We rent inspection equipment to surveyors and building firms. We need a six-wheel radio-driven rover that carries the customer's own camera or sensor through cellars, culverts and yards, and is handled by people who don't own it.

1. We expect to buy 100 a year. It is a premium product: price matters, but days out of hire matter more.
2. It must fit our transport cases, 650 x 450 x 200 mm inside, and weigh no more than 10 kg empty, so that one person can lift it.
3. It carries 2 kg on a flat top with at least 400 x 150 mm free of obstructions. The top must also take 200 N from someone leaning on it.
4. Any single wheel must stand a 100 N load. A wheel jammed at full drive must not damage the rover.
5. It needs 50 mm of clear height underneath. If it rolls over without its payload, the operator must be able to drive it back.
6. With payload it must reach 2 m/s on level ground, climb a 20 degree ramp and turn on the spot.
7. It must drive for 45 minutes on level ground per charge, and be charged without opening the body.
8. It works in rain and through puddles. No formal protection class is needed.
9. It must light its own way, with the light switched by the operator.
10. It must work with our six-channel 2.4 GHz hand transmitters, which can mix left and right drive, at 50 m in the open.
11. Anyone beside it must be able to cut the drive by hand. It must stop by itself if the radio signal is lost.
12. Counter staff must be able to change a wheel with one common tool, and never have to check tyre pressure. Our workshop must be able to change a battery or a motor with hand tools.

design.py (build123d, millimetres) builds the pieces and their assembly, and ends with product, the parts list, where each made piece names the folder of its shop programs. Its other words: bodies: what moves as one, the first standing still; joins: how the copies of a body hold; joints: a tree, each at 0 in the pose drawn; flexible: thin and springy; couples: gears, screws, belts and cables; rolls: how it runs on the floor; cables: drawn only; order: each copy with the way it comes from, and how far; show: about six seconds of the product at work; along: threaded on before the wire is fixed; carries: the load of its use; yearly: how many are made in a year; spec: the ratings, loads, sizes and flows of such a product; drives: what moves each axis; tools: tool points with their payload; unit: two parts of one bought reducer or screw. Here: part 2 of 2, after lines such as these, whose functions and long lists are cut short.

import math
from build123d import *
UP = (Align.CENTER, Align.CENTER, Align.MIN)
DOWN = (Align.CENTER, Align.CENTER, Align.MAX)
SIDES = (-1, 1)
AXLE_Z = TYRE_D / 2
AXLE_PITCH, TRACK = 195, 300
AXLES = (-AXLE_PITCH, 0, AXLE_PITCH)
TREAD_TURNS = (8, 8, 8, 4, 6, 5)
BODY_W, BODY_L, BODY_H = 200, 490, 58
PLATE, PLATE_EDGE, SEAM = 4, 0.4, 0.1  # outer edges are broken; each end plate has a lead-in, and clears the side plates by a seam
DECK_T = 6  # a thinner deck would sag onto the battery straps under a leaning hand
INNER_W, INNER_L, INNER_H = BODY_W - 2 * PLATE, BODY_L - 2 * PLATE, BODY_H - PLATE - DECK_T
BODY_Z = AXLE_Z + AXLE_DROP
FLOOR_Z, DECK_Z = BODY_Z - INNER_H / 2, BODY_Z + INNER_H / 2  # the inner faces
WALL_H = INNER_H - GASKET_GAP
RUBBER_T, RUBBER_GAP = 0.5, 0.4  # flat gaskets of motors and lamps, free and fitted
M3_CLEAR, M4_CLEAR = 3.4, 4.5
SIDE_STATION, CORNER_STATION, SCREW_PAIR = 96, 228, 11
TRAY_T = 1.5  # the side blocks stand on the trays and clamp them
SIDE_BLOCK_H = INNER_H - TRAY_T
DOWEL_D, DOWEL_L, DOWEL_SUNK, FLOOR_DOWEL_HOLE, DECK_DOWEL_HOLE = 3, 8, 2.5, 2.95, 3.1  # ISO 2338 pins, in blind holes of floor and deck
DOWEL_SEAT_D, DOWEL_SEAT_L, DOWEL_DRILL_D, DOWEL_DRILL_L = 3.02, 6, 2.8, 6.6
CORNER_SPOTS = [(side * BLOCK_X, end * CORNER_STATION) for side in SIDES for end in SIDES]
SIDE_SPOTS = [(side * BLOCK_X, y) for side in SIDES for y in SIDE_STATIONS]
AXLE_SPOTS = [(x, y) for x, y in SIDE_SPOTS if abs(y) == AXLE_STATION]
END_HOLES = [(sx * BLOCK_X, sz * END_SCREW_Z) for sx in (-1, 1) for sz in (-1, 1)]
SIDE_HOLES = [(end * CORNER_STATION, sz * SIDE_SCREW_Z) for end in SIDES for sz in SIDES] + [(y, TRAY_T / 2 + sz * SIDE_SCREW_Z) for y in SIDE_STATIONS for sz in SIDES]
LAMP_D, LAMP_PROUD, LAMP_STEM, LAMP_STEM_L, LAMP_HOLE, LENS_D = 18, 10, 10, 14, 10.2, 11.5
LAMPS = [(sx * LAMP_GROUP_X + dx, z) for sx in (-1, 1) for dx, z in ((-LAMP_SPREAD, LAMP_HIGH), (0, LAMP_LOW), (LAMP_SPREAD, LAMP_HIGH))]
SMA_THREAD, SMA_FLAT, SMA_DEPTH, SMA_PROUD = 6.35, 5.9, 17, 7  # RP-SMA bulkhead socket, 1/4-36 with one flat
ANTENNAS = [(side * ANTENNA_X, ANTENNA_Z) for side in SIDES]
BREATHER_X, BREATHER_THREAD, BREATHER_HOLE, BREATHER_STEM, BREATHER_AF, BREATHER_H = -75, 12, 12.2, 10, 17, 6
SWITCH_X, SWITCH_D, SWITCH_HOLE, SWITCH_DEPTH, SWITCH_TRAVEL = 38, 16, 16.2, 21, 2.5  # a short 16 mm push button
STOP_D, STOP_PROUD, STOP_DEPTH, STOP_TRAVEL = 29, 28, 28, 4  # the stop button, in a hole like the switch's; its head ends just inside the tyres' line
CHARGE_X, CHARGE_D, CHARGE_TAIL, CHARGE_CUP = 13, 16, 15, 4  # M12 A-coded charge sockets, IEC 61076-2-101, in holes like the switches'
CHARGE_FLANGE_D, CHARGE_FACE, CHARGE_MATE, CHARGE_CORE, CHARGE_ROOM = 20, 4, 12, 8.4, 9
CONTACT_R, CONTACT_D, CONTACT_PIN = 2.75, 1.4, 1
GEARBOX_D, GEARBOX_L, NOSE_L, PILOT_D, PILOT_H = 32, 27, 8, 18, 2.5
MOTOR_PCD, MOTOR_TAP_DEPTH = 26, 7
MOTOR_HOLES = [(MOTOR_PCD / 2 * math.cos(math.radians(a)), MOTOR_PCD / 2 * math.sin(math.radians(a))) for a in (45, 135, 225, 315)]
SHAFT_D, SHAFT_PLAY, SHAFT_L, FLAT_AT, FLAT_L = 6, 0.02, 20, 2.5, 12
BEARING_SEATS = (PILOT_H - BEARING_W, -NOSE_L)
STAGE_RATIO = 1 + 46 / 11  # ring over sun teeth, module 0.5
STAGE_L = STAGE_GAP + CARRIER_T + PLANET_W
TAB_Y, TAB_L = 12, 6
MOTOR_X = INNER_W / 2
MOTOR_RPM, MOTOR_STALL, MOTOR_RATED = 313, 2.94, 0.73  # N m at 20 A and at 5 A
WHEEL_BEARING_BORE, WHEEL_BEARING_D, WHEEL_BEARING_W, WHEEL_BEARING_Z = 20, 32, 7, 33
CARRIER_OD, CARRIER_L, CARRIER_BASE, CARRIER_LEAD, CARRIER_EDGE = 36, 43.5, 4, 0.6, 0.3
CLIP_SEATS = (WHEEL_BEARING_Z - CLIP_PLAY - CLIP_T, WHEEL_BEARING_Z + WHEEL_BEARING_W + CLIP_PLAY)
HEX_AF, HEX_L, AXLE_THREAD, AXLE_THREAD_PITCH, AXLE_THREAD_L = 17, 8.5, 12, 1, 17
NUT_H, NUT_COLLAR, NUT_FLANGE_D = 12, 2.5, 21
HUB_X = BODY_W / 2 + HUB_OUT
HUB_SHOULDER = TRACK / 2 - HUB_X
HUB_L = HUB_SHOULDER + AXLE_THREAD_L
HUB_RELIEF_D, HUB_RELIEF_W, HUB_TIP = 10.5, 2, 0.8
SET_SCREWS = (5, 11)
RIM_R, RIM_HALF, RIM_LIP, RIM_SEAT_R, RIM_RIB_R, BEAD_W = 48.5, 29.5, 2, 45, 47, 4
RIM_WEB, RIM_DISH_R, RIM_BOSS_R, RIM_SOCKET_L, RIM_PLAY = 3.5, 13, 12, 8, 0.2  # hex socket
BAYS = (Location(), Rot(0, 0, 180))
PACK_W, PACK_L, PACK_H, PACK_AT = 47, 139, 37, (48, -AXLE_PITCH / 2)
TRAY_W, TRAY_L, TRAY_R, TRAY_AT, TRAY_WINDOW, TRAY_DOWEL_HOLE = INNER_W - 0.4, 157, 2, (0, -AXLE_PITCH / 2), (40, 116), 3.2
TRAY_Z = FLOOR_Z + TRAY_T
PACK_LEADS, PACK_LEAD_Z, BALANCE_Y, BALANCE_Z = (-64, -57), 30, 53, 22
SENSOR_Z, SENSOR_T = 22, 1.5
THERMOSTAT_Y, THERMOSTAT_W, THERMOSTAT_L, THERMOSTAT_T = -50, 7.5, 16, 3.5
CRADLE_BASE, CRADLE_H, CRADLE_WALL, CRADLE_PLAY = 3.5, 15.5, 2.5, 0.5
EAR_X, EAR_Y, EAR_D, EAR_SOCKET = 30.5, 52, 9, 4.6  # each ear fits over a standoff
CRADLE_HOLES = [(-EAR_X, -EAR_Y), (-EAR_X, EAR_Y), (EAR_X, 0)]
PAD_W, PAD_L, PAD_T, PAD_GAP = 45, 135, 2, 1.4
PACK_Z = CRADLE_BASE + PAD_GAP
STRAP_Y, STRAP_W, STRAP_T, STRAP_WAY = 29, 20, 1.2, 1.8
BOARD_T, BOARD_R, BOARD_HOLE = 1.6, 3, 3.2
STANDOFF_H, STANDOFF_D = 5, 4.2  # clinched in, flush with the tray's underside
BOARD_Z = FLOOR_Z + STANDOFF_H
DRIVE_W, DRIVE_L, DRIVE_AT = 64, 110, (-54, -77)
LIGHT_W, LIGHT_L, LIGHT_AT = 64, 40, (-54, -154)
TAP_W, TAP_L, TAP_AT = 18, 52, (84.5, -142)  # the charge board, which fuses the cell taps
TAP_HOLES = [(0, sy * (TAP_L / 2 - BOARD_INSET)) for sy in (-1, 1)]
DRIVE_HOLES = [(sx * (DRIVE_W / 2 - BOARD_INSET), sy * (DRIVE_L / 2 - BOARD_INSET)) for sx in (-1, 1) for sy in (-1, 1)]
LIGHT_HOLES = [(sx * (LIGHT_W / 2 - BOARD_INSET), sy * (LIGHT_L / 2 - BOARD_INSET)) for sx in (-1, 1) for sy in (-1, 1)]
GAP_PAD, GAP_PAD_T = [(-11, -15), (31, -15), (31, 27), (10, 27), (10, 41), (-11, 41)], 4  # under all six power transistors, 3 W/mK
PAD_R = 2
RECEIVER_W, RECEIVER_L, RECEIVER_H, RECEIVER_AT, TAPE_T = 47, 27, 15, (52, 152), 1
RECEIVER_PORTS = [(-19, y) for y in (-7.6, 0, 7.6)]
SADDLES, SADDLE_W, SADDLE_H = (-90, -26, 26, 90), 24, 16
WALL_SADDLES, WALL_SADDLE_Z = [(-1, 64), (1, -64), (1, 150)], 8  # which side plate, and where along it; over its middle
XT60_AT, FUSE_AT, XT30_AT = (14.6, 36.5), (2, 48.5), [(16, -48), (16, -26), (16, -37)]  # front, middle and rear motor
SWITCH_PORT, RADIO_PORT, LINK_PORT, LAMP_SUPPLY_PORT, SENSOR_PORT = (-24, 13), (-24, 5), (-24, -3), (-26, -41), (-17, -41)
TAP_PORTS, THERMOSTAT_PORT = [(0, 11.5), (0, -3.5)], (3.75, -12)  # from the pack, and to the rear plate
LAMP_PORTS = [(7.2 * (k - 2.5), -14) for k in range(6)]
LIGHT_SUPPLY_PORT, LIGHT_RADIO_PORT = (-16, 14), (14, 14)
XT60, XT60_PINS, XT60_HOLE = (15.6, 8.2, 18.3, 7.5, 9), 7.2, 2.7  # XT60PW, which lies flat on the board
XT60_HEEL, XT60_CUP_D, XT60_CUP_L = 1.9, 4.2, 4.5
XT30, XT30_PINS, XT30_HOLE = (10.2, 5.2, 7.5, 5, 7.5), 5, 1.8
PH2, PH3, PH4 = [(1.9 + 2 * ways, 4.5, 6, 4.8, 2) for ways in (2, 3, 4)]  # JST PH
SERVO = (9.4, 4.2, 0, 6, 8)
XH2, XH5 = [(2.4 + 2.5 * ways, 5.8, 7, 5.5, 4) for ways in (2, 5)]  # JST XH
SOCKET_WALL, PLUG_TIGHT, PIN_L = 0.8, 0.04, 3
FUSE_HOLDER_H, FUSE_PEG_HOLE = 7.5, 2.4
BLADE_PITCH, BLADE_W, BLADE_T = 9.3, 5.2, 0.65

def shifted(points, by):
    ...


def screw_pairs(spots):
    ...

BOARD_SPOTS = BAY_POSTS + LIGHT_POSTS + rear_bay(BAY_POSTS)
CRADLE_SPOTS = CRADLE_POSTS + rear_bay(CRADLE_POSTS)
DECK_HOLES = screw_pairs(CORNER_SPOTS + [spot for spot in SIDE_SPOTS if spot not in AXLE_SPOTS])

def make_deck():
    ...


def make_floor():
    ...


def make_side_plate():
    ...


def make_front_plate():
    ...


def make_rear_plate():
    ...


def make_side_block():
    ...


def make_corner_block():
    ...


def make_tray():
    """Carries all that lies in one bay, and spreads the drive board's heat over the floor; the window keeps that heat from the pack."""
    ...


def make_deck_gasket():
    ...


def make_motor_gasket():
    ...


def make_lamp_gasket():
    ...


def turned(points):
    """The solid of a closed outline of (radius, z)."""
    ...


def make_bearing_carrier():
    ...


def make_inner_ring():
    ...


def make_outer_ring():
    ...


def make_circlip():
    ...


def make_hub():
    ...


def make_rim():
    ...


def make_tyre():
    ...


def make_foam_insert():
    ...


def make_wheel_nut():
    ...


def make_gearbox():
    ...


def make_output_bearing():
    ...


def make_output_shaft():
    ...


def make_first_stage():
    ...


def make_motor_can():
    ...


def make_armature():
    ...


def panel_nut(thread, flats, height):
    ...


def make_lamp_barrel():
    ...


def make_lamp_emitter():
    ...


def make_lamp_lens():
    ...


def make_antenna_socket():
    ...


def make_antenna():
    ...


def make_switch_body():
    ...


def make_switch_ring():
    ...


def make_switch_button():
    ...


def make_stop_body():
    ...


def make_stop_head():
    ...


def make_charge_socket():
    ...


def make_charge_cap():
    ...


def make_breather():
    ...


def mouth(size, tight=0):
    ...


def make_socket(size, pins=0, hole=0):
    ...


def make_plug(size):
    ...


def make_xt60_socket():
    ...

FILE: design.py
def make_xt60_plug():
    shell = make_plug(XT60)
    with BuildPart() as plug:
        add(shell)
        with Locations(*[(side * XT60_PINS / 2, 0, XT60[2] + XT60[4]) for side in SIDES]):  # solder cups
            Cylinder(XT60_CUP_D / 2, XT60_CUP_L, align=UP)
    return plug.part


def make_fuse_holder():
    with BuildPart() as holder:
        Box(20, 6, FUSE_HOLDER_H, align=UP)
        Cylinder(FUSE_PEG_HOLE / 2 - 0.1, PIN_L, align=DOWN)
        with Locations(*[(side * BLADE_PITCH / 2, 0, 1) for side in SIDES]):
            Box(BLADE_W, BLADE_T - PLUG_TIGHT, FUSE_HOLDER_H, align=UP, mode=Mode.SUBTRACT)
    return holder.part


def make_fuse():
    with BuildPart() as fuse:  # ISO 8820-3 type C (ATO)
        with Locations((0, 0, FUSE_HOLDER_H)):
            Box(18, 3.8, 10.3, align=UP)
            with GridLocations(BLADE_PITCH, 0, 2, 1):
                Box(BLADE_W, BLADE_T, 6.3, align=DOWN)
            with Locations((0, 0, 10.3)):
                Box(19.1, 5.1, 2, align=UP)
    return fuse.part


def bare_board(width, length, drilling):
    with BuildPart() as board:
        with BuildSketch():
            RectangleRounded(width, length, BOARD_R)
            for d, spots in drilling.items():
                with Locations(*spots):
                    Circle(d / 2, mode=Mode.SUBTRACT)
        extrude(amount=BOARD_T)
    return board.part


def make_drive_board():
    inlet = shifted([(0, side * XT60_PINS / 2) for side in SIDES], XT60_AT)
    outlets = [pin for spot in XT30_AT for pin in shifted([(side * XT30_PINS / 2, 0) for side in SIDES], spot)]
    return bare_board(DRIVE_W, DRIVE_L, {BOARD_HOLE: DRIVE_HOLES, XT60_HOLE: inlet, XT30_HOLE: outlets, FUSE_PEG_HOLE: [FUSE_AT]})


def make_light_board():
    return bare_board(LIGHT_W, LIGHT_L, {BOARD_HOLE: LIGHT_HOLES})


def make_charge_board():
    return bare_board(TAP_W, TAP_L, {BOARD_HOLE: TAP_HOLES})


def make_thermistor():
    return pad(10, 6, SENSOR_T)


def make_thermostat():
    return pad(THERMOSTAT_W, THERMOSTAT_L, THERMOSTAT_T)


def pad(width, length, thickness):
    with BuildPart() as sheet:
        with BuildSketch():
            RectangleRounded(width, length, PAD_R)
        extrude(amount=thickness)
    return sheet.part


def make_gap_pad():
    with BuildPart() as sheet:
        with BuildSketch() as outline:
            Polygon(*GAP_PAD, align=None)
            fillet(outline.vertices(), PAD_R)
        extrude(amount=GAP_PAD_T)
    return sheet.part


def make_pack_pad():
    return pad(PAD_W, PAD_L, PAD_T)


def make_receiver_tape():
    return pad(RECEIVER_W - 2, RECEIVER_L - 2, TAPE_T)


def make_cradle():
    width, length = PACK_W + 2 * CRADLE_PLAY, PACK_L + 2 * CRADLE_PLAY
    with BuildPart() as cradle:
        with BuildSketch():
            RectangleRounded(width + 2 * CRADLE_WALL, length + 2 * CRADLE_WALL, 3)
        extrude(amount=CRADLE_H)
        with BuildSketch():  # ears, as thick over their standoffs as a board
            for x, y in CRADLE_HOLES:
                SlotCenterPoint((x - math.copysign(EAR_D / 2, x), y), (x, y), EAR_D)
        extrude(amount=STANDOFF_H - TRAY_T + BOARD_T)
        with Locations((0, 0, CRADLE_BASE)):
            Box(width, length, CRADLE_H, align=UP, mode=Mode.SUBTRACT)
        chamfer(cradle.faces().sort_by(Axis.Z)[-1].inner_wires()[0].edges(), 1)
        with Locations((0, -STRAP_Y), (0, STRAP_Y)):  # each strap lies in an open groove under the base, and runs up both sides
            Box(PACK_W, STRAP_W + 1.5, STRAP_WAY, align=UP, mode=Mode.SUBTRACT)
            with Locations((-PACK_W / 2 - 5, 0), (PACK_W / 2 + 5, 0)):
                Box(10, STRAP_W + 1.5, CRADLE_H, align=UP, mode=Mode.SUBTRACT)
        with BuildSketch():  # windows
            RectangleRounded(32, 26, 4)
            with Locations((0, -54), (0, 54)):
                RectangleRounded(22, 18, 4)
        extrude(amount=CRADLE_BASE, mode=Mode.SUBTRACT)
        with Locations(*CRADLE_HOLES):
            Cylinder(EAR_SOCKET / 2, STANDOFF_H - TRAY_T, align=UP, mode=Mode.SUBTRACT)
            Cone(EAR_SOCKET / 2 + CRADLE_PLAY, EAR_SOCKET / 2, CRADLE_PLAY, align=UP, mode=Mode.SUBTRACT)
            Cylinder(M3_CLEAR / 2, CRADLE_H, align=UP, mode=Mode.SUBTRACT)
    return cradle.part


BALANCE_PORT = Plane((PACK_W / 2, BALANCE_Y, BALANCE_Z), x_dir=(0, 0, 1), z_dir=(1, 0, 0))
SENSOR_SEAT = Plane((-PACK_W / 2, 0, SENSOR_Z), x_dir=(0, 0, 1), z_dir=(-1, 0, 0))
THERMOSTAT_SEAT = Plane((PACK_W / 2, THERMOSTAT_Y, SENSOR_Z), x_dir=(0, 0, 1), z_dir=(1, 0, 0))


def make_pack():
    with BuildPart() as pack:
        Box(PACK_W, PACK_L, PACK_H, align=UP)
        fillet(pack.edges(), 2)
        with BuildSketch(Plane.XY.offset(PACK_H / 3)):  # seam of the hard case
            Rectangle(PACK_W, PACK_L)
            RectangleRounded(PACK_W - 0.8, PACK_L - 0.8, 1.6, mode=Mode.SUBTRACT)
        extrude(amount=0.6, mode=Mode.SUBTRACT)
        with BuildSketch(BALANCE_PORT):
            Polygon(*mouth(XH5), align=None)
        extrude(amount=-XH5[3], mode=Mode.SUBTRACT)
        with BuildSketch(Plane.YZ.offset(-PACK_W / 2)):  # sleeves of the two main leads
            with Locations(*[(y, PACK_LEAD_Z) for y in PACK_LEADS]):
                Circle(2.8)
        extrude(amount=-2)
    return pack.part


def make_strap():
    low, high = STRAP_WAY, PACK_Z + PACK_H
    with BuildPart() as strap:
        with BuildSketch(Plane.XZ):
            with Locations((0, (low + high) / 2)):
                RectangleRounded(PACK_W + 2 * STRAP_T, high - low + 2 * STRAP_T, STRAP_T)
                Rectangle(PACK_W, high - low, mode=Mode.SUBTRACT)
                with Locations((-PACK_W / 2 - 1.5 * STRAP_T, 0)):  # the tail, pressed down on its hooks
                    Rectangle(STRAP_T, 32)
        extrude(amount=STRAP_W / 2, both=True)
    return strap.part


def make_receiver():
    with BuildPart() as receiver:
        Box(RECEIVER_W, RECEIVER_L, RECEIVER_H, align=UP)
        fillet(receiver.edges().filter_by(Axis.Z), 2)
        chamfer(receiver.faces().sort_by(Axis.Z)[-1].edges(), 0.6)
        with BuildSketch(Plane.XY.offset(RECEIVER_H)):
            with Locations(*RECEIVER_PORTS, *shifted(RECEIVER_PORTS, (10, 0))):
                Polygon(*mouth(SERVO), align=None)
        extrude(amount=-SERVO[3], mode=Mode.SUBTRACT)
    return receiver.part


def make_saddle():
    with BuildPart() as saddle:
        with BuildSketch(Plane.XZ):
            with Locations((0, 1.5 + SADDLE_H / 2)):
                RectangleRounded(SADDLE_W + 3, SADDLE_H + 3, 2.5)
                RectangleRounded(SADDLE_W, SADDLE_H, 1, mode=Mode.SUBTRACT)
            with Locations((7, SADDLE_H + 2)):  # the wires are pushed in through a slit
                Rectangle(1, 4, mode=Mode.SUBTRACT)
        extrude(amount=2, both=True)
        Box(SADDLE_W + 3, 12, 1.4, align=UP)
    return saddle.part


# ---------------------------------------------------------------- fasteners


def button_screw(d, length):
    """ISO 7380."""
    head, high, key = 1.9 * d, 0.55 * d, {3: 2, 4: 2.5}[d]
    with BuildPart() as screw:
        with BuildSketch(Plane.XZ):
            with BuildLine():
                dome = RadiusArc((0.42 * d, high), (head / 2, 0.1 * d), 0.9 * d)
                Polyline(dome @ 1, (head / 2, 0), (d / 2, 0), (d / 2, 0.12 * d - length), (0.38 * d, -length), (0, -length), (0, high), dome @ 0)
            make_face()
        revolve(axis=Axis.Z)
        with BuildSketch(Plane.XY.offset(high)):
            RegularPolygon(key / 2, 6, major_radius=False)
        extrude(amount=-0.35 * d, mode=Mode.SUBTRACT)
    return screw.part


def make_set_screw():
    with BuildPart() as screw:  # ISO 4026 M4 x 6
        add(turned([(0, 0), (2, 0), (2, -5.5), (1.5, -6), (0, -6)]))
        with BuildSketch():
            RegularPolygon(1, 6, major_radius=False)
        extrude(amount=-2.3, mode=Mode.SUBTRACT)
    return screw.part


def make_motor_screw():
    with BuildPart() as screw:  # ISO 4762 M3 x 14
        add(turned([(0, 3), (2.5, 3), (2.75, 2.7), (2.75, 0), (1.5, 0), (1.5, -13.6), (1.15, -14), (0, -14)]))
        with BuildSketch(Plane.XY.offset(3)):
            RegularPolygon(1.25, 6, major_radius=False)
        extrude(amount=-1.65, mode=Mode.SUBTRACT)
    return screw.part


def make_dowel():
    with BuildPart() as pin:
        Cylinder(DOWEL_D / 2, DOWEL_L, align=UP)
        chamfer(pin.edges().filter_by(GeomType.CIRCLE), 0.3)
    return pin.part


def make_standoff():
    return turned([(1.5, 0), (STANDOFF_D / 2, 0), (STANDOFF_D / 2, STANDOFF_H), (1.5, STANDOFF_H)])


# ---------------------------------------------------------------- places

HALF_TURN = Rot(0, 0, 180)
FLIP = Rot(180, 0, 0)
WHEEL_NAMES = [f"{axle} {side}" for side in ("left", "right") for axle in ("front", "middle", "rear")]
WHEEL_SPOTS = [(side, y) for side in SIDES for y in AXLES]
AXLE_FRAMES = [Plane((0, y, AXLE_Z), x_dir=(0, 0, 1), z_dir=(side, 0, 0)).location for side, y in WHEEL_SPOTS]  # z points outward
MOTORS = [axle * Pos(0, 0, MOTOR_X) for axle in AXLE_FRAMES]
CARRIERS = [axle * Pos(0, 0, BODY_W / 2) for axle in AXLE_FRAMES]
WHEEL_BEARINGS = [cup * Pos(0, 0, WHEEL_BEARING_Z) for cup in CARRIERS]
HUBS = [axle * Pos(0, 0, HUB_X) * Rot(0, 0, 90) for axle in AXLE_FRAMES]  # the set screws face down, to the cups' key openings
RIMS = [axle * Pos(0, 0, TRACK / 2) for axle in AXLE_FRAMES]
TYRES = [Plane((side * TRACK / 2, y, AXLE_Z), x_dir=(0, 0, 1), z_dir=(1, 0, 0)).location * Rot(0, 0, turn) for (side, y), turn in zip(WHEEL_SPOTS, TREAD_TURNS)]
RIGHT_FACE = Plane((BODY_W / 2, 0, BODY_Z), x_dir=(0, 1, 0), z_dir=(1, 0, 0)).location
SIDE_FACES = (HALF_TURN * RIGHT_FACE, RIGHT_FACE)
FRONT_FACE = Plane((0, -BODY_L / 2, BODY_Z), x_dir=(1, 0, 0), z_dir=(0, -1, 0)).location
REAR_FACE = HALF_TURN * FRONT_FACE
BEHIND, FACING_IN = Pos(0, 0, -PLATE), Rot(0, 180, 0)
LAMP_SEATS = [FRONT_FACE * Pos(*spot) for spot in LAMPS]
LAMP_PLACES = [seat * Pos(0, 0, RUBBER_GAP) for seat in LAMP_SEATS]
ANTENNA_PLACES = [REAR_FACE * Pos(-x, z) for x, z in ANTENNAS]
SWITCH_PLACES, CHARGE_PLACES = ([REAR_FACE * Pos(-side * x, 0) for side in SIDES] for x in (SWITCH_X, CHARGE_X))
BREATHER = REAR_FACE * Pos(-BREATHER_X, 0)
CRADLES = [bay * Pos(*PACK_AT, TRAY_Z) for bay in BAYS]
PACKS = [cradle * Pos(0, 0, PACK_Z) for cradle in CRADLES]
DRIVE_TOPS = [bay * Pos(*DRIVE_AT, BOARD_Z + BOARD_T) for bay in BAYS]
LIGHT_TOP = Pos(*LIGHT_AT, BOARD_Z + BOARD_T)
TAP_TOPS = [bay * Pos(*TAP_AT, BOARD_Z + BOARD_T) for bay in BAYS]
RECEIVER = Pos(*RECEIVER_AT, TRAY_Z + TAPE_T)
XT60_PLACES = [top * Pos(XT60_AT[0] - XT60_HEEL, XT60_AT[1], XT60[1] / 2) * Plane.YZ.location for top in DRIVE_TOPS]
FUSE_PLACES = [top * Pos(*FUSE_AT) for top in DRIVE_TOPS]
XT30_PLACES = [top * Pos(*spot) * HALF_TURN for top in DRIVE_TOPS for spot in XT30_AT]
PH4_PLACES = [top * Pos(*SWITCH_PORT) for top in DRIVE_TOPS]
PH3_PLACES = [top * Pos(*RADIO_PORT) for top in DRIVE_TOPS] + [LIGHT_TOP * Pos(*LIGHT_RADIO_PORT)] + [top * Pos(*LINK_PORT) for top in DRIVE_TOPS]
PH2_PLACES = [LIGHT_TOP * Pos(*spot) for spot in (*LAMP_PORTS, LIGHT_SUPPLY_PORT)] + [top * Pos(*spot) for spot in (SENSOR_PORT, LAMP_SUPPLY_PORT) for top in DRIVE_TOPS]
XH5_PLACES = [top * Pos(*spot) for top in TAP_TOPS for spot in TAP_PORTS]
XH2_PLACES = [top * Pos(*THERMOSTAT_PORT) for top in TAP_TOPS]
BALANCE_PLACES = [pack * BALANCE_PORT.location * Pos(0, 0, -XH5[2]) for pack in PACKS]
SENSORS = [pack * SENSOR_SEAT.location for pack in PACKS]
THERMOSTATS = [pack * THERMOSTAT_SEAT.location for pack in PACKS]
SADDLE_PLACES = [Pos(0, y, TRAY_Z) for y in SADDLES] + [Plane((side * INNER_W / 2, y, BODY_Z + WALL_SADDLE_Z), x_dir=(0, 0, 1), z_dir=(-side, 0, 0)).location for side, y in WALL_SADDLES]
SERVO_PLACES = [RECEIVER * Pos(*spot, RECEIVER_H) for spot in RECEIVER_PORTS]


def copies(piece, places):
    return [place * piece for place in places]


if __name__ == "__main__":
    m4, m3 = button_screw(4, 10), button_screw(3, 5)
    assembly = Compound(children=[
        Pos(0, 0, FLOOR_Z) * FLIP * make_floor(),  # Floor-1
        Pos(0, 0, DECK_Z) * make_deck(),  # Deck-1
        *copies(make_side_plate(), [face * BEHIND for face in SIDE_FACES]),  # Side plate
        FRONT_FACE * FACING_IN * make_front_plate(),  # Front plate-1
        REAR_FACE * FACING_IN * make_rear_plate(),  # Rear plate-1
        Pos(0, 0, FLOOR_Z + WALL_H) * make_deck_gasket(),  # Deck gasket-1
        *copies(make_corner_block(), [Pos(x, y, BODY_Z) * Rot(0, 0, 180 * (y < 0)) for x, y in CORNER_SPOTS]),  # Corner block
        *copies(make_side_block(), [Pos(*spot, TRAY_Z + SIDE_BLOCK_H / 2) for spot in SIDE_SPOTS]),  # Side block
        *copies(make_dowel(), [Pos(*spot, FLOOR_Z - DOWEL_SUNK) for spot in CORNER_SPOTS + SIDE_SPOTS] + [Pos(*spot, DECK_Z - DOWEL_SEAT_L) for spot in AXLE_SPOTS]),  # Dowel
        *copies(make_tray(), [bay * Pos(*TRAY_AT, FLOOR_Z) for bay in BAYS]),  # Tray
        *copies(button_screw(4, 12), [Pos(*spot, DECK_Z + DECK_T) for spot in DECK_HOLES]),  # Deck screw
        *copies(m4, [Pos(*spot, FLOOR_Z - PLATE) * FLIP for spot in screw_pairs(CORNER_SPOTS)]),  # Floor screw
        *copies(button_screw(4, 12), [Pos(*spot, FLOOR_Z - PLATE) * FLIP for spot in screw_pairs(SIDE_SPOTS)]),  # Tray screw
        *copies(m4, [face * Pos(*spot) for face in SIDE_FACES for spot in SIDE_HOLES]),  # Side screw
        *copies(m4, [face * Pos(*spot) for face in (FRONT_FACE, REAR_FACE) for spot in END_HOLES]),  # End screw
        *copies(make_gearbox(), MOTORS),  # Gearbox
        *copies(make_output_bearing(), [motor * Pos(0, 0, z) for motor in MOTORS for z in BEARING_SEATS]),  # Output bearing
        *copies(make_output_shaft(), [motor * HALF_TURN for motor in MOTORS]),  # Output shaft
        *copies(make_first_stage(), MOTORS),  # First planet stage
        *copies(make_motor_can(), MOTORS),  # Motor can
        *copies(make_armature(), MOTORS),  # Armature
        *copies(make_motor_gasket(), CARRIERS),  # Motor gasket
        *copies(make_bearing_carrier(), CARRIERS),  # Bearing carrier
        *copies(make_motor_screw(), [cup * Pos(*spot, CARRIER_BASE) for cup in CARRIERS for spot in MOTOR_HOLES]),  # Motor screw
        *copies(make_inner_ring(), WHEEL_BEARINGS),  # Wheel bearing inner ring
        *copies(make_outer_ring(), WHEEL_BEARINGS),  # Wheel bearing outer ring
        *copies(make_circlip(), [cup * Pos(0, 0, z) for cup in CARRIERS for z in CLIP_SEATS]),  # Circlip
        *copies(make_hub(), HUBS),  # Hub
        *copies(make_set_screw(), [hub * Pos(0, FLAT_AT + 6, z) * Rot(-90, 0, 0) for hub in HUBS for z in SET_SCREWS]),  # Set screw
        *copies(make_rim(), RIMS),  # Rim
        *copies(make_tyre(), TYRES),  # Tyre
        *copies(make_foam_insert(), TYRES),  # Foam insert
        *copies(make_wheel_nut(), [rim * Pos(0, 0, RIM_WEB) for rim in RIMS]),  # Wheel nut
        *copies(make_lamp_gasket(), LAMP_SEATS),  # Lamp gasket
        *copies(make_lamp_barrel(), LAMP_PLACES),  # Lamp barrel
        *copies(make_lamp_emitter(), LAMP_PLACES),  # Lamp emitter
        *copies(make_lamp_lens(), LAMP_PLACES),  # Lamp lens
        *copies(panel_nut(LAMP_STEM, 14, 3), [seat * BEHIND * FLIP for seat in LAMP_SEATS]),  # Lamp nut
        *copies(make_antenna_socket(), ANTENNA_PLACES),  # Antenna socket
        *copies(panel_nut(SMA_THREAD, 8, 1.8), ANTENNA_PLACES),  # Antenna nut
        *copies(make_antenna(), ANTENNA_PLACES),  # Antenna
        SWITCH_PLACES[0] * make_switch_body(),  # Main switch-1
        SWITCH_PLACES[0] * make_switch_ring(),  # Switch light ring-1
        SWITCH_PLACES[0] * make_switch_button(),  # Switch button-1
        SWITCH_PLACES[1] * make_stop_body(),  # Stop switch-1
        SWITCH_PLACES[1] * make_stop_head(),  # Stop head-1
        *copies(panel_nut(SWITCH_D, 18, 3), [place * BEHIND * FLIP for place in SWITCH_PLACES]),  # Switch nut
        *copies(make_charge_socket(), CHARGE_PLACES),  # Charge socket
        *copies(panel_nut(CHARGE_D, 19, 3), [place * BEHIND * FLIP for place in CHARGE_PLACES]),  # Charge socket nut
        *copies(make_charge_cap(), CHARGE_PLACES),  # Charge cap
        BREATHER * make_breather(),  # Breather-1
        BREATHER * BEHIND * FLIP * panel_nut(BREATHER_THREAD, 15, 3),  # Breather nut-1
        *copies(make_cradle(), CRADLES),  # Cradle
        *copies(make_pack_pad(), [cradle * Pos(0, 0, CRADLE_BASE) for cradle in CRADLES]),  # Pack pad
        *copies(make_pack(), PACKS),  # Battery pack
        *copies(make_strap(), [cradle * Pos(0, end * STRAP_Y) for cradle in CRADLES for end in SIDES]),  # Strap
        *copies(make_thermistor(), SENSORS),  # Thermistor
        *copies(make_thermostat(), THERMOSTATS),  # Thermostat
        *copies(make_standoff(), [Pos(*spot, FLOOR_Z) for spot in BOARD_SPOTS + CRADLE_SPOTS]),  # Standoff
        *copies(m3, [Pos(*spot, BOARD_Z + BOARD_T) for spot in BOARD_SPOTS]),  # Board screw
        *copies(m3, [Pos(*spot, BOARD_Z + BOARD_T) for spot in CRADLE_SPOTS]),  # Cradle screw
        *copies(make_gap_pad(), [bay * Pos(*DRIVE_AT, TRAY_Z) for bay in BAYS]),  # Gap pad
        *copies(make_drive_board(), [top * Pos(0, 0, -BOARD_T) for top in DRIVE_TOPS]),  # Drive board
        LIGHT_TOP * Pos(0, 0, -BOARD_T) * make_light_board(),  # Light board-1
        *copies(make_charge_board(), [top * Pos(0, 0, -BOARD_T) for top in TAP_TOPS]),  # Charge board
        *copies(make_socket(XH5), XH5_PLACES),  # Balance socket
        *copies(make_plug(XH5), XH5_PLACES + BALANCE_PLACES),  # Balance plug
        *copies(make_socket(XH2), XH2_PLACES),  # XH2 socket
        *copies(make_plug(XH2), XH2_PLACES),  # XH2 plug
        *copies(make_fuse_holder(), FUSE_PLACES),  # Fuse holder
        *copies(make_fuse(), FUSE_PLACES),  # Fuse
        *copies(make_xt60_socket(), XT60_PLACES),  # XT60 socket
        *copies(make_xt60_plug(), XT60_PLACES),  # XT60 plug
        *copies(make_socket(XT30, XT30_PINS, XT30_HOLE), XT30_PLACES),  # XT30 socket
        *copies(make_plug(XT30), XT30_PLACES),  # XT30 plug
        *copies(make_socket(PH4), PH4_PLACES),  # PH4 socket
        *copies(make_plug(PH4), PH4_PLACES),  # PH4 plug
        *copies(make_socket(PH3), PH3_PLACES),  # PH3 socket
        *copies(make_plug(PH3), PH3_PLACES),  # PH3 plug
        *copies(make_socket(PH2), PH2_PLACES),  # PH2 socket
        *copies(make_plug(PH2), PH2_PLACES[:-1]),  # PH2 plug
        Pos(*RECEIVER_AT, TRAY_Z) * make_receiver_tape(),  # Receiver tape-1
        RECEIVER * make_receiver(),  # Receiver-1
        *copies(make_plug(SERVO), SERVO_PLACES),  # Servo plug
        *copies(make_saddle(), SADDLE_PLACES),  # Wire saddle
    ])

# ---------------------------------------------------------------- harness


def lead(d, colour, *corners):
    """A cable along straight runs, bent at each corner to a little over three diameters."""
    spots, through = [Vector(c) for c in corners], []
    ways = [(b - a).normalized() for a, b in zip(spots, spots[1:])]
    for spot, before, after in zip(spots[1:], ways, ways[1:]):
        reach = 3.25 * d * math.tan(math.radians(before.get_angle(after)) / 2)
        through += [(spot - before * reach, before), (spot + after * reach, after)]
    through = [(spots[0], ways[0]), *through, (spots[-1], ways[-1])]
    return {"d": d, "finish": f"{colour} rubber", "through": [["body", [round(v, 2) for v in spot], [round(v, 3) for v in way]] for spot, way in through]}


def at(place, x=0, y=0, z=0):
    return (place * Pos(x, y, z)).position


def level(spot, z):
    return Vector(spot.X, spot.Y, z)


def plug_top(place, size, x=0):
    return at(place, x, 0, size[2] + size[4])


# Levels of the runs: along the floor, over the boards, the motor wires, the charge leads, and under the deck
LOW_Z, SIGNAL_Z, POWER_Z, CHARGE_Z, HIGH_Z = TRAY_Z + 3.5, FLOOR_Z + 28, FLOOR_Z + 38, FLOOR_Z + 40, DECK_Z - 3
MOTOR_LANES, PACK_LANES, SIGNAL_LANE, WALL_LANE, BALANCE_LANE = (9.8, 6.8), (4.3, 8.7), 3.5, 80.3, 81
AWG12, AWG16, SERVO_LEAD, TWIN_LEAD, SWITCH_LEAD, CHARGE_LEAD, FLAT_LEAD, COAX = 4.2, 2.6, 2.4, 2.2, 3, 4, 1.6, 1.4


def power_leads(k):
    """One side's supply: two leads from the pack, and a pair to each of three motors."""
    bay, leads = BAYS[k], []
    spot = lambda *p: at(bay, *p)
    for colour, pole, y, x in zip(("red", "black"), SIDES, PACK_LEADS, PACK_LANES):
        sleeve, cup = at(PACKS[0], -PACK_W / 2 - 2, y, PACK_LEAD_Z), at(XT60_PLACES[0], pole * XT60_PINS / 2, 0, XT60[2] + XT60[4] + XT60_CUP_L)
        corners = [sleeve, (x, sleeve.Y, sleeve.Z), (x, cup.Y - 40, sleeve.Z), (x, cup.Y, cup.Z), cup]
        leads.append(lead(AWG12, colour, *(spot(*corner) for corner in corners)))
    for n, (colour, pole) in enumerate((("red", 1), ("black", -1))):
        front, middle, rear = (plug_top(place, XT30, pole * XT30_PINS / 2) for place in XT30_PLACES[3 * k:3 * k + 3])
        x, tab = -MOTOR_LANES[n], pole * TAB_Y
        for start, join, axle in ((front, -160 + 3 * n, -AXLE_PITCH), (middle, -62 - 3 * n, 0)):
            leads.append(lead(AWG16, colour, start, level(start, POWER_Z), spot(x, join, POWER_Z), spot(x, axle + tab, POWER_Z), spot(x, axle + tab, AXLE_Z + 0.25)))
        x, y, z = -MOTOR_LANES[1 - n], DRIVE_AT[1] + XT30_AT[2][1], POWER_Z - 3.5 * n
        leads.append(lead(AWG16, colour, rear, level(rear, z), spot(x, y, z), spot(x, y, LOW_Z), spot(x, AXLE_PITCH + tab, LOW_Z), spot(x, AXLE_PITCH + tab, AXLE_Z - 0.25)))
    return leads


def pack_leads(k):
    """One pack's cell taps and thermostat to the charge board and on to the rear plate, and its thermistor to the drive board."""
    taps, inlet, outlet = (plug_top(place, XH5) for place in (BALANCE_PLACES[k], *XH5_PLACES[2 * k:2 * k + 2]))
    cups = at(CHARGE_PLACES[1 - k], 0, CONTACT_D / 2, 1 - CHARGE_TAIL - CHARGE_CUP)
    sensor, port = at(SENSORS[k], 0, 0, SENSOR_T), plug_top(PH2_PLACES[7 + k], PH2)
    cut_out, guard = at(THERMOSTATS[k], 0, 0, THERMOSTAT_T), plug_top(XH2_PLACES[k], XH2)
    wall = math.copysign(BALANCE_LANE, taps.X)
    return [lead(FLAT_LEAD, "white", taps, (wall, taps.Y, taps.Z), (wall, SIDES[k] * SIDE_STATION, taps.Z), level(inlet, taps.Z), inlet),  # a quarter twist along the wall
            lead(CHARGE_LEAD, "grey", outlet, level(outlet, CHARGE_Z), (outlet.X, cups.Y, CHARGE_Z), level(cups, CHARGE_Z), cups),
            lead(TWIN_LEAD, "white", cut_out, at(THERMOSTATS[k], 0, 0, THERMOSTAT_T + 3), level(guard, cut_out.Z), guard),
            lead(FLAT_LEAD, "yellow", sensor, at(SENSORS[k], 0, 0, 80), level(port, sensor.Z), port)]


def signal_leads():
    switch, radio, link = ([plug_top(place, size) for place in places] for size, places in ((PH4, PH4_PLACES), (PH3, PH3_PLACES[:3]), (PH3, PH3_PLACES[3:])))
    channel = [plug_top(place, SERVO) for place in SERVO_PLACES]
    depths = (SWITCH_DEPTH, STOP_DEPTH)
    tab = [at(place, 0, 0, 1 - depth) - Vector(4 * side, 0, 0) for place, side, depth in zip(SWITCH_PLACES, SIDES, depths)]
    upper = [at(place, 2 * side, 3.5, 1 - depth) for place, side, depth in zip(SWITCH_PLACES, SIDES, depths)]
    supply = [plug_top(PH2_PLACES[n], PH2) for n in (6, 9)]
    arch, lane, bridge = SIGNAL_Z + 6, SIGNAL_LANE, SIGNAL_Z + 3
    return [
        lead(SWITCH_LEAD, "blue", switch[0], level(switch[0], SIGNAL_Z), (-lane, switch[0].Y, SIGNAL_Z), (-lane, switch[0].Y, LOW_Z), (-lane, tab[0].Y, LOW_Z), (tab[0].X, tab[0].Y, LOW_Z), tab[0] - Vector(0, 0, 1.4)),
        lead(SWITCH_LEAD, "blue", switch[1], level(switch[1], POWER_Z), (WALL_LANE, 130, POWER_Z), (WALL_LANE, tab[1].Y, POWER_Z), (WALL_LANE - 16, tab[1].Y, tab[1].Z), tab[1] + Vector(8.25, 0, 0)),
        lead(SWITCH_LEAD, "blue", upper[0], upper[0] + Vector(12, -5), upper[1] + Vector(-12, STOP_DEPTH - SWITCH_DEPTH - 5), upper[1]),
        lead(SERVO_LEAD, "green", link[0], level(link[0], bridge), (0, link[0].Y, bridge), (0, link[1].Y, bridge), level(link[1], bridge), link[1]),
        lead(SERVO_LEAD, "orange", channel[1], level(channel[1], arch), (2 * lane, channel[1].Y, arch), (2 * lane, channel[1].Y, LOW_Z), (0, 132, LOW_Z), (0, radio[0].Y, LOW_Z), (0, radio[0].Y, SIGNAL_Z), level(radio[0], SIGNAL_Z), radio[0]),
        lead(SERVO_LEAD, "orange", channel[0], level(channel[0], arch), (lane, 126, arch), (lane, 126, LOW_Z), (lane, radio[2].Y, LOW_Z), (lane, radio[2].Y, SIGNAL_Z), level(radio[2], SIGNAL_Z), radio[2]),
        lead(SERVO_LEAD, "orange", channel[2], level(channel[2], arch), (60, 140, arch), (60, radio[1].Y, arch), level(radio[1], arch), radio[1]),
        lead(TWIN_LEAD, "red", supply[1], level(supply[1], SIGNAL_Z), level(supply[0], SIGNAL_Z), supply[0])]


def lamp_lead(place, socket):
    stem, end = at(place, 0, 0, -LAMP_STEM_L), plug_top(socket, PH2)
    rise = [(stem.X, stem.Y + 7.5, stem.Z), (stem.X, stem.Y + 7.5, HIGH_Z)] if stem.Z < BODY_Z else [(stem.X, stem.Y + 3, stem.Z), (stem.X, stem.Y + 15, HIGH_Z)]
    return lead(TWIN_LEAD, "black", stem, *rise, (stem.X, -AXLE_PITCH - 10, HIGH_Z), level(end, HIGH_Z), end)


def antenna_lead(place, x):
    start, end = at(RECEIVER, x, RECEIVER_L / 2, 8), at(place, 0, 0, -SMA_DEPTH)
    rise = start + Vector(0, 6, 0)
    return lead(COAX, "grey", start, rise, level(rise, HIGH_Z), (end.X, AXLE_PITCH, HIGH_Z), (end.X, end.Y - 16, HIGH_Z), end - Vector(0, 5, 0), end)


# ---------------------------------------------------------------- product


def named(piece, *numbers):
    return [f"{piece}-{n}" for n in numbers]


def each(piece, count, first=1):
    return named(piece, *range(first, first + count))


def put(names, way=(0, 0, 1), travel=60):
    return {"put": names, "from": list(way), "travel": travel}


def thread(male, d, pitch, start, end, spot=(0, 0)):
    return {"male": male, "d": d, "pitch": pitch, "from": [*spot, start], "to": [*spot, end]}


def bought(name, material, finish, grams, *threads):
    return {"bought": name, "material": material, "finish": finish, "grams": grams, **({"threads": list(threads)} if threads else {})}


def made(folder, material, finish, *threads):
    return {"folder": folder, "material": material, "finish": finish, **({"threads": list(threads)} if threads else {})}


GEARMOTOR = f"planetary gear motor 32 mm, 12 V, {MOTOR_RPM} rpm, 26.85:1, {MOTOR_STALL} N m at 20 A stall"
LAMP = "eagle eye LED lamp 18 mm, 12 V 0.6 W, M10 stem"
SMA = "RP-SMA bulkhead socket, straight, flatted for a D-hole, sealed, with O-ring"
SWITCH = "panel push button 16 mm, short body, latching, two poles, 3 A, red ring lit 12 V, IP65"
STOP = "emergency stop button 16 mm, red 29 mm head, latching, twist to release, two contacts normally closed and one open, IP65"
CHARGE = "M12 A-coded panel socket, 5 female contacts, 4 A, IP67, with sealing ring"
LAMINATE = "phenolic laminate"
CARBON = "#323234 plastic"
MOTOR_PARTS = ("Gearbox", "Motor can", "Output shaft", "First planet stage", "Armature")
PLUGS = {"XT60": 2, "XT30": 6, "PH4": 2, "PH3": 5, "PH2": 10, "XH2": 2, "Balance": 4}
WHEELS = list(enumerate(WHEEL_NAMES, 1))

DOWNWARD, FORWARD, BACKWARD = (0, 0, -1), (0, -1, 0), (0, 1, 0)
ON_DRIVE_BOARD = [named("XT60 socket", k + 1) + named("Fuse holder", k + 1) + each("XT30 socket", 3, 3 * k + 1) + named("PH4 socket", k + 1) + named("PH3 socket", k + 1, k + 4) + named("PH2 socket", k + 8, k + 10) for k in (0, 1)]
ON_BOARDS = {"Drive board-1": ON_DRIVE_BOARD[0], "Drive board-2": ON_DRIVE_BOARD[1], "Light board-1": each("PH2 socket", 7) + ["PH3 socket-3"],
             "Charge board-1": each("Balance socket", 2) + ["XH2 socket-1"], "Charge board-2": each("Balance socket", 2, 3) + ["XH2 socket-2"]}
FLOOR_DOWELS = each("Dowel", len(CORNER_SPOTS + SIDE_SPOTS))
DECK_DOWELS = {f"Dowel-{n}": f"Side block-{SIDE_SPOTS.index(spot) + 1}" for n, spot in enumerate(AXLE_SPOTS, len(FLOOR_DOWELS) + 1)}


def in_bay(k, piece, spots):
    """The copies of a piece that stand in the front (0) or the rear (1) bay."""
    return [f"{piece}-{n}" for n, (x, y) in enumerate(spots, 1) if y * SIDES[k] > 0]


def tray_steps(k):
    """A tray is loaded on the bench, and laid over its four dowels."""
    boards = named("Drive board", k + 1) + named("Charge board", k + 1) + ([] if k else ["Light board-1"])
    return [{"group": f"tray {k + 1}", "steps": [
        {"put": named("Tray", k + 1)},
        put(in_bay(k, "Standoff", BOARD_SPOTS + CRADLE_SPOTS), DOWNWARD, 10),
        put(named("Gap pad", k + 1) + each("Wire saddle", 2, 2 * k + 1), travel=20),
        *([put(["Receiver tape-1"], travel=20), put(["Receiver-1"], travel=20)] if k else []),
        *[step for board in boards for step in ({"group": board.lower(), "steps": [{"put": [board]}, put(ON_BOARDS[board], travel=20)]}, put([f"@{board.lower()}"], travel=30))],
        put(in_bay(k, "Board screw", BOARD_SPOTS), travel=30)]},
        put([f"@tray {k + 1}"], travel=20)]


def side_steps(k):
    out, inward, wheels = (SIDES[k], 0, 0), (-SIDES[k], 0, 0), range(3 * k + 1, 3 * k + 4)
    return [{"group": f"side {k + 1}", "steps": [
        {"put": named("Side plate", k + 1)},
        *[step for n in wheels for step in (
            {"group": f"carrier {n}", "steps": [{"put": named("Bearing carrier", n)}, put(named("Motor gasket", n), inward, 10)]},
            put([f"@carrier {n}"], out, 20),
            put([f"{part}-{n}" for part in MOTOR_PARTS] + each("Output bearing", 2, 2 * n - 1), inward, 40))],
        put(each("Motor screw", 12, 12 * k + 1), out, 60),
        put([f"Wire saddle-{n}" for n, (side, y) in enumerate(WALL_SADDLES, len(SADDLES) + 1) if side == SIDES[k]], inward, 20)]},
        put([f"@side {k + 1}"], out, 100), put(each("Side screw", len(SIDE_HOLES), len(SIDE_HOLES) * k + 1), out, 20)]


def pack_steps(k):
    """A pack is strapped to its cradle on the bench, where the grooves lie open; the cradle is then screwed down from above."""
    wall, middle = (-SIDES[k], 0, 0), (SIDES[k], 0, 0)
    return [{"group": f"pack {k + 1}", "steps": [
        {"put": named("Cradle", k + 1)}, put(named("Pack pad", k + 1), travel=20), put(named("Battery pack", k + 1), travel=20),
        {"put": each("Strap", 2, 2 * k + 1), "in_place": "wound"},
        put(named("Thermostat", k + 1) + named("Balance plug", k + 5), wall, 10), put(named("Thermistor", k + 1), middle, 10)]},
        put([f"@pack {k + 1}"]), put(in_bay(k, "Cradle screw", CRADLE_SPOTS)), put(named("XT60 plug", k + 1), wall, 12)]


def wheel_steps(n):
    out, rings = (WHEEL_SPOTS[n - 1][0], 0, 0), [f"Wheel bearing {ring} ring-{n}" for ring in ("inner", "outer")]
    return [put(named("Circlip", 2 * n - 1), out, 20),  # the set screws then go in from below
            {"group": f"hub {n}", "steps": [{"put": named("Hub", n)}, put(rings, out, 40)]},
            put([f"@hub {n}"], out, 50), put(named("Circlip", 2 * n), out, 35), put(each("Set screw", 2, 2 * n - 1), DOWNWARD, 20),
            {"group": f"wheel {n}", "steps": [{"put": named("Tyre", n)}, put(named("Foam insert", n), out, 110), put(named("Rim", n), out, 110)]},
            put([f"@wheel {n}"], out, 80), put(named("Wheel nut", n), out, 60)]


def wheel_joints(name, side, y):
    axle = {"type": "hinge", "on": "body", "axis": [1, 0, 0]}
    return [{"name": f"{name} {part}", "moves": f"{name} {part}", "at": [side * x, y, AXLE_Z], **axle}
            for part, x in (("wheel", MOTOR_X), ("planets", MOTOR_X - NOSE_L - STAGE_L), ("armature", MOTOR_X - GEARBOX_L))]


product = {
    "name": "Six-wheel carbon inspection rover",
    "yearly": 100,
    "pieces": {
        "Floor": made("floor", LAMINATE, CARBON),
        "Side plate": made("side_plate", LAMINATE, CARBON),
        "Front plate": made("front_plate", LAMINATE, CARBON),
        "Rear plate": made("rear_plate", LAMINATE, CARBON),
        "Deck": made("deck", LAMINATE, "#45474e plastic"),
        "Deck gasket": made("deck_gasket", "foam", "black foam"),
        "Corner block": made("corner_block", "aluminium 6061-T6", "black anodised aluminium"),
        "Side block": made("side_block", "aluminium 6061-T6", "black anodised aluminium"),
        "Tray": made("tray", "aluminium 5052-H32", "anodised aluminium"),
        "Bearing carrier": made("bearing_carrier", "aluminium 6061-T6", "black anodised aluminium"),
        "Motor gasket": made("motor_gasket", "rubber NBR", "black rubber"),
        "Lamp gasket": made("lamp_gasket", "rubber NBR", "black rubber"),
        "Hub": made("hub", "aluminium 7075-T6", "black anodised aluminium", thread(True, AXLE_THREAD, AXLE_THREAD_PITCH, HUB_SHOULDER + HUB_RELIEF_W, HUB_L)),
        "Foam insert": made("foam_insert", "foam", "grey foam"),
        "Cradle": made("cradle", "PA12", "grey plastic"),
        "Pack pad": made("pack_pad", "foam", "black foam"),
        "Gap pad": made("gap_pad", "silicone", "blue rubber"),
        "Drive board": made("drive_board", "FR4", "green plastic"),
        "Light board": made("light_board", "FR4", "green plastic"),
        "Charge board": made("charge_board", "FR4", "green plastic"),
        # Every screw through a plate is the sealing kind, in black stainless steel, with an O-ring in a groove under its head
        **{piece: {"bought": "ISO7380 M4x10", "finish": "blackened steel"} for piece in ("Floor screw", "Side screw", "End screw")},
        **{piece: {"bought": "ISO7380 M4x12", "finish": "blackened steel"} for piece in ("Deck screw", "Tray screw")},
        "Motor screw": {"bought": "ISO4762 M3x14", "finish": "blackened steel"},
        **{piece: {"bought": "ISO7380 M3x5"} for piece in ("Board screw", "Cradle screw")},
        "Set screw": {"bought": "ISO4026 M4x6", "finish": "blackened steel"},
        "Dowel": {"bought": "ISO2338 3x8", "finish": "stainless steel"},
        "Standoff": {"bought": "STANDOFF M3x5"},
        # 100 N on a wheel puts 131 N on its bearing (static rating 2.3 kN) and 31 N on the gearbox's two (295 N each)
        **{f"Wheel bearing {ring} ring": {"bought": "BEARING 6804"} for ring in ("inner", "outer")},
        "Circlip": {**bought("bore circlip SB 32 x 1.2, without lugs, groove 33 x 1.3", "stainless spring steel 301", "stainless steel", 1.7), "flexible": True},
        "Rim": bought("1/8 scale monster truck rim, 3.8 inch bead, 17 mm hex", "PA6", "black plastic", 68),
        "Tyre": bought("1/8 scale monster truck tyre 170 x 96, 3.8 inch bead", "rubber NR", "#161617 rubber", 274),
        "Gearbox": bought(GEARMOTOR, "steel and zinc", "steel", 90, *[thread(False, 3, 0.5, 0, -MOTOR_TAP_DEPTH, spot) for spot in MOTOR_HOLES]),
        "Output bearing": bought(GEARMOTOR, "bearing steel 100Cr6", "chrome", 1.7),
        "Output shaft": bought(GEARMOTOR, "hardened steel", "steel", 18),
        "First planet stage": bought(GEARMOTOR, "hardened steel", "brass", 13),
        "Motor can": bought(GEARMOTOR, "zinc steel", "zinc steel", 135),
        "Armature": bought(GEARMOTOR, "steel and copper", "copper", 80),
        "Wheel nut": bought("flanged nylon-insert lock nut M12 x 1, 17 across flats", "aluminium 7075-T6", "black anodised aluminium", 4.5, thread(False, AXLE_THREAD, AXLE_THREAD_PITCH, 0, NUT_H - NUT_COLLAR)),
        "Lamp barrel": bought(LAMP, "aluminium", "black paint", 8, thread(True, LAMP_STEM, 1, 0, -LAMP_STEM_L)),
        "Lamp emitter": bought(LAMP, "LED", "#f0eb9c plastic", 0.4),
        "Lamp lens": bought(LAMP, "acrylic", "clear", 0.3),
        "Lamp nut": bought("panel nut M10 x 1, 14 across flats", "aluminium", "black anodised aluminium", 0.8, thread(False, LAMP_STEM, 1, 0, 3)),
        "Antenna socket": bought(SMA, "brass", "gold", 4.5, thread(True, SMA_THREAD, 0.706, -PLATE, SMA_PROUD)),
        "Antenna nut": bought("panel nut 1/4-36, 8 across flats", "brass", "gold", 0.4, thread(False, SMA_THREAD, 0.706, 0, 1.8)),
        "Antenna": bought("stub antenna 2.4 GHz, right angle, 46 mm, RP-SMA", "plastic and brass", "black plastic", 5, thread(False, SMA_THREAD, 0.706, 2.5, SMA_PROUD)),
        "Main switch": bought(SWITCH, "stainless steel 304", "stainless steel", 11, thread(True, SWITCH_D, 1, 0, -11)),
        "Switch light ring": bought(SWITCH, "PC", "red plastic", 0.1),
        "Switch button": bought(SWITCH, "stainless steel 304", "stainless steel", 2.3),
        "Stop switch": bought(STOP, "PA6", "yellow plastic", 15, thread(True, SWITCH_D, 1, 0, -11)),
        "Stop head": bought(STOP, "PA6", "red plastic", 9),
        "Switch nut": bought("panel nut M16 x 1, 18 across flats", "nickel brass", "nickel", 2.4, thread(False, SWITCH_D, 1, 0, 3)),
        "Charge socket": bought(CHARGE, "nickel brass", "nickel", 21, thread(True, CHARGE_D, 1.5, 0, -CHARGE_TAIL), thread(False, CHARGE_MATE, 1, CHARGE_FACE - CHARGE_ROOM, CHARGE_FACE)),
        "Charge socket nut": bought("panel nut M16 x 1.5, 19 across flats", "nickel brass", "nickel", 2.8, thread(False, CHARGE_D, 1.5, 0, 3)),
        "Charge cap": bought("M12 screw cap with sealing ring", "PA6", "black plastic", 1.5, thread(True, CHARGE_MATE, 1, CHARGE_FACE - CHARGE_ROOM + 1, CHARGE_FACE)),
        "Breather": bought("breather vent M12 x 1.5, ePTFE membrane, IP67, relief at 7 kPa, with O-ring", "PA6", "black plastic", 2, thread(True, BREATHER_THREAD, 1.5, 0, -BREATHER_STEM)),
        "Breather nut": bought("panel nut M12 x 1.5, 15 across flats", "PA6", "black plastic", 0.3, thread(False, BREATHER_THREAD, 1.5, 0, 3)),
        "Battery pack": bought("lithium polymer pack 4S 14.8 V 5000 mAh 50C, low hard case", "lithium polymer", "dark blue plastic", 500),
        "Strap": {**bought("hook and loop strap 20 x 220", "fabric", "red fabric", 4), "flexible": True},
        "Thermistor": bought("self-adhesive surface thermistor NTC 10k", "polyimide", "orange plastic", 0.3),
        "Thermostat": bought("bimetal thermostat KSD9700, opens at 45 deg C, 5 A, self-adhesive", "PBT-GF30", "white plastic", 1.5),
        "Fuse holder": bought("ATO blade fuse holder for boards, 40 A", "PA6 and brass", "black plastic", 2.5),
        "Fuse": bought("ATO blade fuse 40 A 32 V", "PA6 and zinc", "orange plastic", 1.4),
        **{f"{kind} {half}": bought(f"{name} {half}", "PA6 and brass", finish, grams) for half in ("socket", "plug") for kind, name, finish, grams in (
            ("XT60", "XT60 60 A", "yellow plastic", 4), ("XT30", "XT30 30 A", "yellow plastic", 1.1), ("PH4", "JST PH 4-way 2 A", "white plastic", 0.3),
            ("PH3", "JST PH 3-way 2 A", "white plastic", 0.25), ("PH2", "JST PH 2-way 2 A", "white plastic", 0.2), ("XH2", "JST XH 2-way 3 A", "white plastic", 0.3),
            ("Balance", "JST XH 5-way 3 A", "white plastic", 0.6))},
        "Receiver": bought("radio receiver 2.4 GHz, 6 channels, 5 V, two antenna leads", "ABS", "black plastic", 17),
        "Receiver tape": bought("double-sided foam tape 45 x 25 x 1", "foam", "grey foam", 0.4),
        "Servo plug": bought("servo plug, 3 ways, keyed", "PA6", "black plastic", 0.5),
        "Wire saddle": bought("self-adhesive wire saddle 24 x 16", "PA6", "white plastic", 1),
    },
    "bodies": {
        "body": ["Floor-1"],
        **{f"{name} wheel": [f"{part}-{n}" for part in ("Output shaft", "Hub", "Wheel bearing inner ring", "Rim", "Tyre", "Foam insert", "Wheel nut")] + each("Set screw", 2, 2 * n - 1) for n, name in WHEELS},
        **{f"{name} planets": named("First planet stage", n) for n, name in WHEELS},
        **{f"{name} armature": named("Armature", n) for n, name in WHEELS},
        "main button": ["Switch button-1"], "stop button": ["Stop head-1"],
    },
    "joins": [
        *[[f"Tyre-{n}", f"Rim-{n}", "glue"] for n, _ in WHEELS],
        *[[f"Wheel bearing inner ring-{n}", f"Hub-{n}", "press"] for n, _ in WHEELS],
        *[[dowel, "Floor-1", "press"] for dowel in FLOOR_DOWELS],
        *[[dowel, block, "glue"] for dowel, block in DECK_DOWELS.items()],  # retaining compound
        *[[standoff, f"Tray-{k + 1}", "press"] for k in (0, 1) for standoff in in_bay(k, "Standoff", BOARD_SPOTS + CRADLE_SPOTS)],
        *[["Deck gasket-1", wall, "glue"] for wall in ("Side plate-1", "Side plate-2", "Front plate-1", "Rear plate-1")],  # self-adhesive
        *[[f"{pad}-{k}", f"{seat}-{k}", "glue"] for pad, seat in (("Pack pad", "Cradle"), ("Gap pad", "Tray"), ("Thermistor", "Battery pack"), ("Thermostat", "Battery pack")) for k in (1, 2)],  # self-adhesive
        *[[f"Strap-{n}", f"{held}-{(n + 1) // 2}", "tie"] for n in range(1, 5) for held in ("Battery pack", "Cradle")],  # drawn tight and shut by hook and loop
        *[[socket, board, "solder"] for board, sockets in ON_BOARDS.items() for socket in sockets],  # by their pins, of which only the thick ones are drawn
        # Plugs and fuses are held by their sprung contacts and housings, and come out by hand
        *[[f"{kind} plug-{n}", f"{kind} socket-{n}", "press"] for kind, count in PLUGS.items() for n in range(1, count + 1)],
        *[[f"Balance plug-{k + 4}", f"Battery pack-{k}", "press"] for k in (1, 2)],
        *[[f"Fuse-{k}", f"Fuse holder-{k}", "press"] for k in (1, 2)],
        *[[plug, "Receiver-1", "press"] for plug in each("Servo plug", 3)],
        ["Switch light ring-1", "Main switch-1", "press"],  # comes fitted in the switch
        ["Receiver tape-1", "Tray-2", "glue"], ["Receiver-1", "Receiver tape-1", "glue"],
        *[[saddle, seat, "glue"] for saddle, seat in zip(each("Wire saddle", len(SADDLE_PLACES)), named("Tray", 1, 1, 2, 2) + named("Side plate", 1, 2, 2))],
    ],
    "joints": [
        *[joint for name, spot in zip(WHEEL_NAMES, WHEEL_SPOTS) for joint in wheel_joints(name, *spot)],
        # The main button latches in at one push, and springs out at the next; the stop button latches in, and a twist lets it out
        *[{"name": f"{name} switch", "type": "slide", "on": "body", "moves": f"{name} button", "at": list(at(place)), "axis": list(FORWARD), "range": [0, travel]}
          for name, place, travel in zip(("main", "stop"), SWITCH_PLACES, (SWITCH_TRAVEL, STOP_TRAVEL))],
    ],
    "couples": [couple for n, name in WHEELS for couple in (
        {"follows": f"{name} planets", "drive": f"{name} wheel", "ratio": STAGE_RATIO, "between": [f"First planet stage-{n}", f"Output shaft-{n}"], "unit": True},
        {"follows": f"{name} armature", "drive": f"{name} planets", "ratio": STAGE_RATIO, "between": [f"Armature-{n}", f"First planet stage-{n}"], "unit": True})],
    "drives": [{"joint": f"{name} wheel", "by": [f"Motor can-{n}", f"Armature-{n}"], "rated": MOTOR_RATED, "peak": MOTOR_STALL, "speed": 6 * MOTOR_RPM, "brake": False} for n, name in WHEELS],
    "rolls": {"along": list(FORWARD), "wheels": [[f"{name} wheel", f"Tyre-{n}"] for n, name in WHEELS]},
    "tools": [{"on": "Deck-1", "at": [0, 0, DECK_Z + DECK_T], "payload_kg": 2}],
    "carries": [{"on": ["Deck-1"], "newtons": 20}],
    # Rails: each 14.8 V 5 Ah pack feeds one side through 12 AWG leads, an XT60 plug and a 40 A fuse: 15 A at rated torque, 22 A in a spin turn, up to 30 A when the tyres slip,
    #   and 50 A, 125% of the fuse, for half a second at most. Each drive board makes 5 V (70 mA) for its controller and the receiver; the light board makes 12 V (0.3 A) for the lamps from the front pack.
    # Motors: the front board's bridge (four transistors of 280 A or more, capacitors for 20 A of ripple) drives the left three, the rear board's the right three, each by an XT30 plug
    #   and a 16 AWG pair (20 A stalled). The bridge brakes by shorting them. There are no encoders or holding brakes.
    # Protection: every motor has its own shunt and amplifier (60 mV/A, either way) and a 10 A time-lag fuse. The controller holds the motors to 12 V and allows any one 20 A for half a second
    #   and 10 A for half a minute; it works out each winding's heat from its current and the board's thermistor, and backs off before it reaches 120 deg C. It stops at 13.2 V,
    #   at 60 deg C on its pack's thermistor (a twin lead) or when radio pulses fail. Its firmware is not part of this design
    #   At 12.8 V a detector on the board opens the supply transistors, lamps included, and keeps them open until the pack is charged; it draws 35 uA.
    # Heat: each gearbox passes its motor's through the spigot to the bearing carrier, in the open air; each drive board's (3 W at rated torque) goes through its gap pad to the tray and the floor.
    # Stop: each board's supply transistors are held on through one pole of the main switch and one of the stop button in series, by a four-core lead from the front board to the switch, one from the rear board to the button, and one between the two.
    #   The switch, let out, or the button, pushed in, cuts both sides. A crossed three-core lead between the boards carries each one's ready line: when one stops or loses its supply, the other brakes.
    # Radio: two coaxial leads from the antennas to the receiver, and a servo lead from it to each drive board and the light board. The transmitter mixes the two sides.
    # Lamps: a twin lead from each to the light board.
    # Charging, at 2 A from a balance charger that watches each cell: a flat lead from each pack to its charge board, a 3 A fuse in each of the five cores, and a round lead to its socket on the rear plate.
    #   A thermostat on the pack, by a twin lead, breaks the plus core over 45 deg C. The breather lets air and gas out of the box.
    "cables": [*power_leads(0), *power_leads(1), *pack_leads(0), *pack_leads(1), *signal_leads(), *map(lamp_lead, LAMP_PLACES, PH2_PLACES), *map(antenna_lead, ANTENNA_PLACES, (-8, 6))],
    # Screws and set screws go in with medium threadlocker; the seams of floor, walls and corners, and the motor screws in their holes, are bedded in silicone sealant, the trays and the carriers' spigots
    #   in a kind that conducts heat. Neither is drawn
    "order": [
        {"put": ["Floor-1"]},
        put(FLOOR_DOWELS, travel=10),
        *tray_steps(0), *tray_steps(1),
        put(each("Corner block", len(CORNER_SPOTS)) + each("Side block", len(SIDE_SPOTS))),
        put(each("Floor screw", 2 * len(CORNER_SPOTS)) + each("Tray screw", 2 * len(SIDE_SPOTS)), DOWNWARD, 20),
        put(list(DECK_DOWELS), travel=10),
        *side_steps(0), *side_steps(1),
        {"group": "front", "steps": [
            {"put": ["Front plate-1"]},
            put(each("Lamp gasket", 6), FORWARD, 10),
            *[put([f"Lamp {part}-{n}" for part in ("barrel", "emitter", "lens")], FORWARD, 25) for n in range(1, 7)],
            put(each("Lamp nut", 6), BACKWARD, 20)]},
        put(["@front"], FORWARD, 30), put(each("End screw", 4), FORWARD, 20),
        {"group": "rear", "steps": [
            {"put": ["Rear plate-1"]},
            put(each("Antenna socket", 2), FORWARD, 20), put(each("Antenna nut", 2), BACKWARD, 20),
            put(["Main switch-1", "Switch light ring-1", "Switch button-1"], BACKWARD, 30), put(["Stop switch-1", "Stop head-1"], BACKWARD, 30),
            put(each("Switch nut", 2), FORWARD, 25),
            put(each("Charge socket", 2), BACKWARD, 25), put(each("Charge socket nut", 2), FORWARD, 20),
            put(["Breather-1"], BACKWARD, 20), put(["Breather nut-1"], FORWARD, 20)]},
        put(["@rear"], BACKWARD, 35), put(each("End screw", 4, 5), BACKWARD, 20),
        *pack_steps(0), *pack_steps(1),
        put([plug for kind, count in PLUGS.items() if kind != "XT60" for plug in each(f"{kind} plug", count)] + each("Servo plug", 3) + each("Fuse", 2), travel=40),
        put(["Deck gasket-1"], travel=20), put(["Deck-1"], travel=20), put(each("Deck screw", 16), travel=20),
        put(each("Antenna", 2) + each("Charge cap", 2), BACKWARD, 20),
        *[step for n, _ in WHEELS for step in wheel_steps(n)],
    ],
    "show": [{"move": {"main switch": SWITCH_TRAVEL}, "seconds": 0.5}, {"light": True, "seconds": 0.5},
             {"move": {"roll": 550}, "seconds": 2.5}, {"move": {"roll": 0}, "seconds": 2.5}],
    "spec": {"size": [396, 560, 170], "grams": 9200, "volts": 14.8, "loads": [
        {"joint": "front left wheel", "newton_metres": MOTOR_STALL},
        {"on": "Rim-1", "newtons": 100, "way": [0, 0, 1], "at": [-TRACK / 2, -AXLE_PITCH, AXLE_Z - RIM_SEAT_R]},  # nearly all the weight and payload on one wheel
        {"on": "Deck-1", "newtons": 200, "way": list(DOWNWARD), "at": [0, 0, DECK_Z + DECK_T]}]},  # a hand leaning on it
}
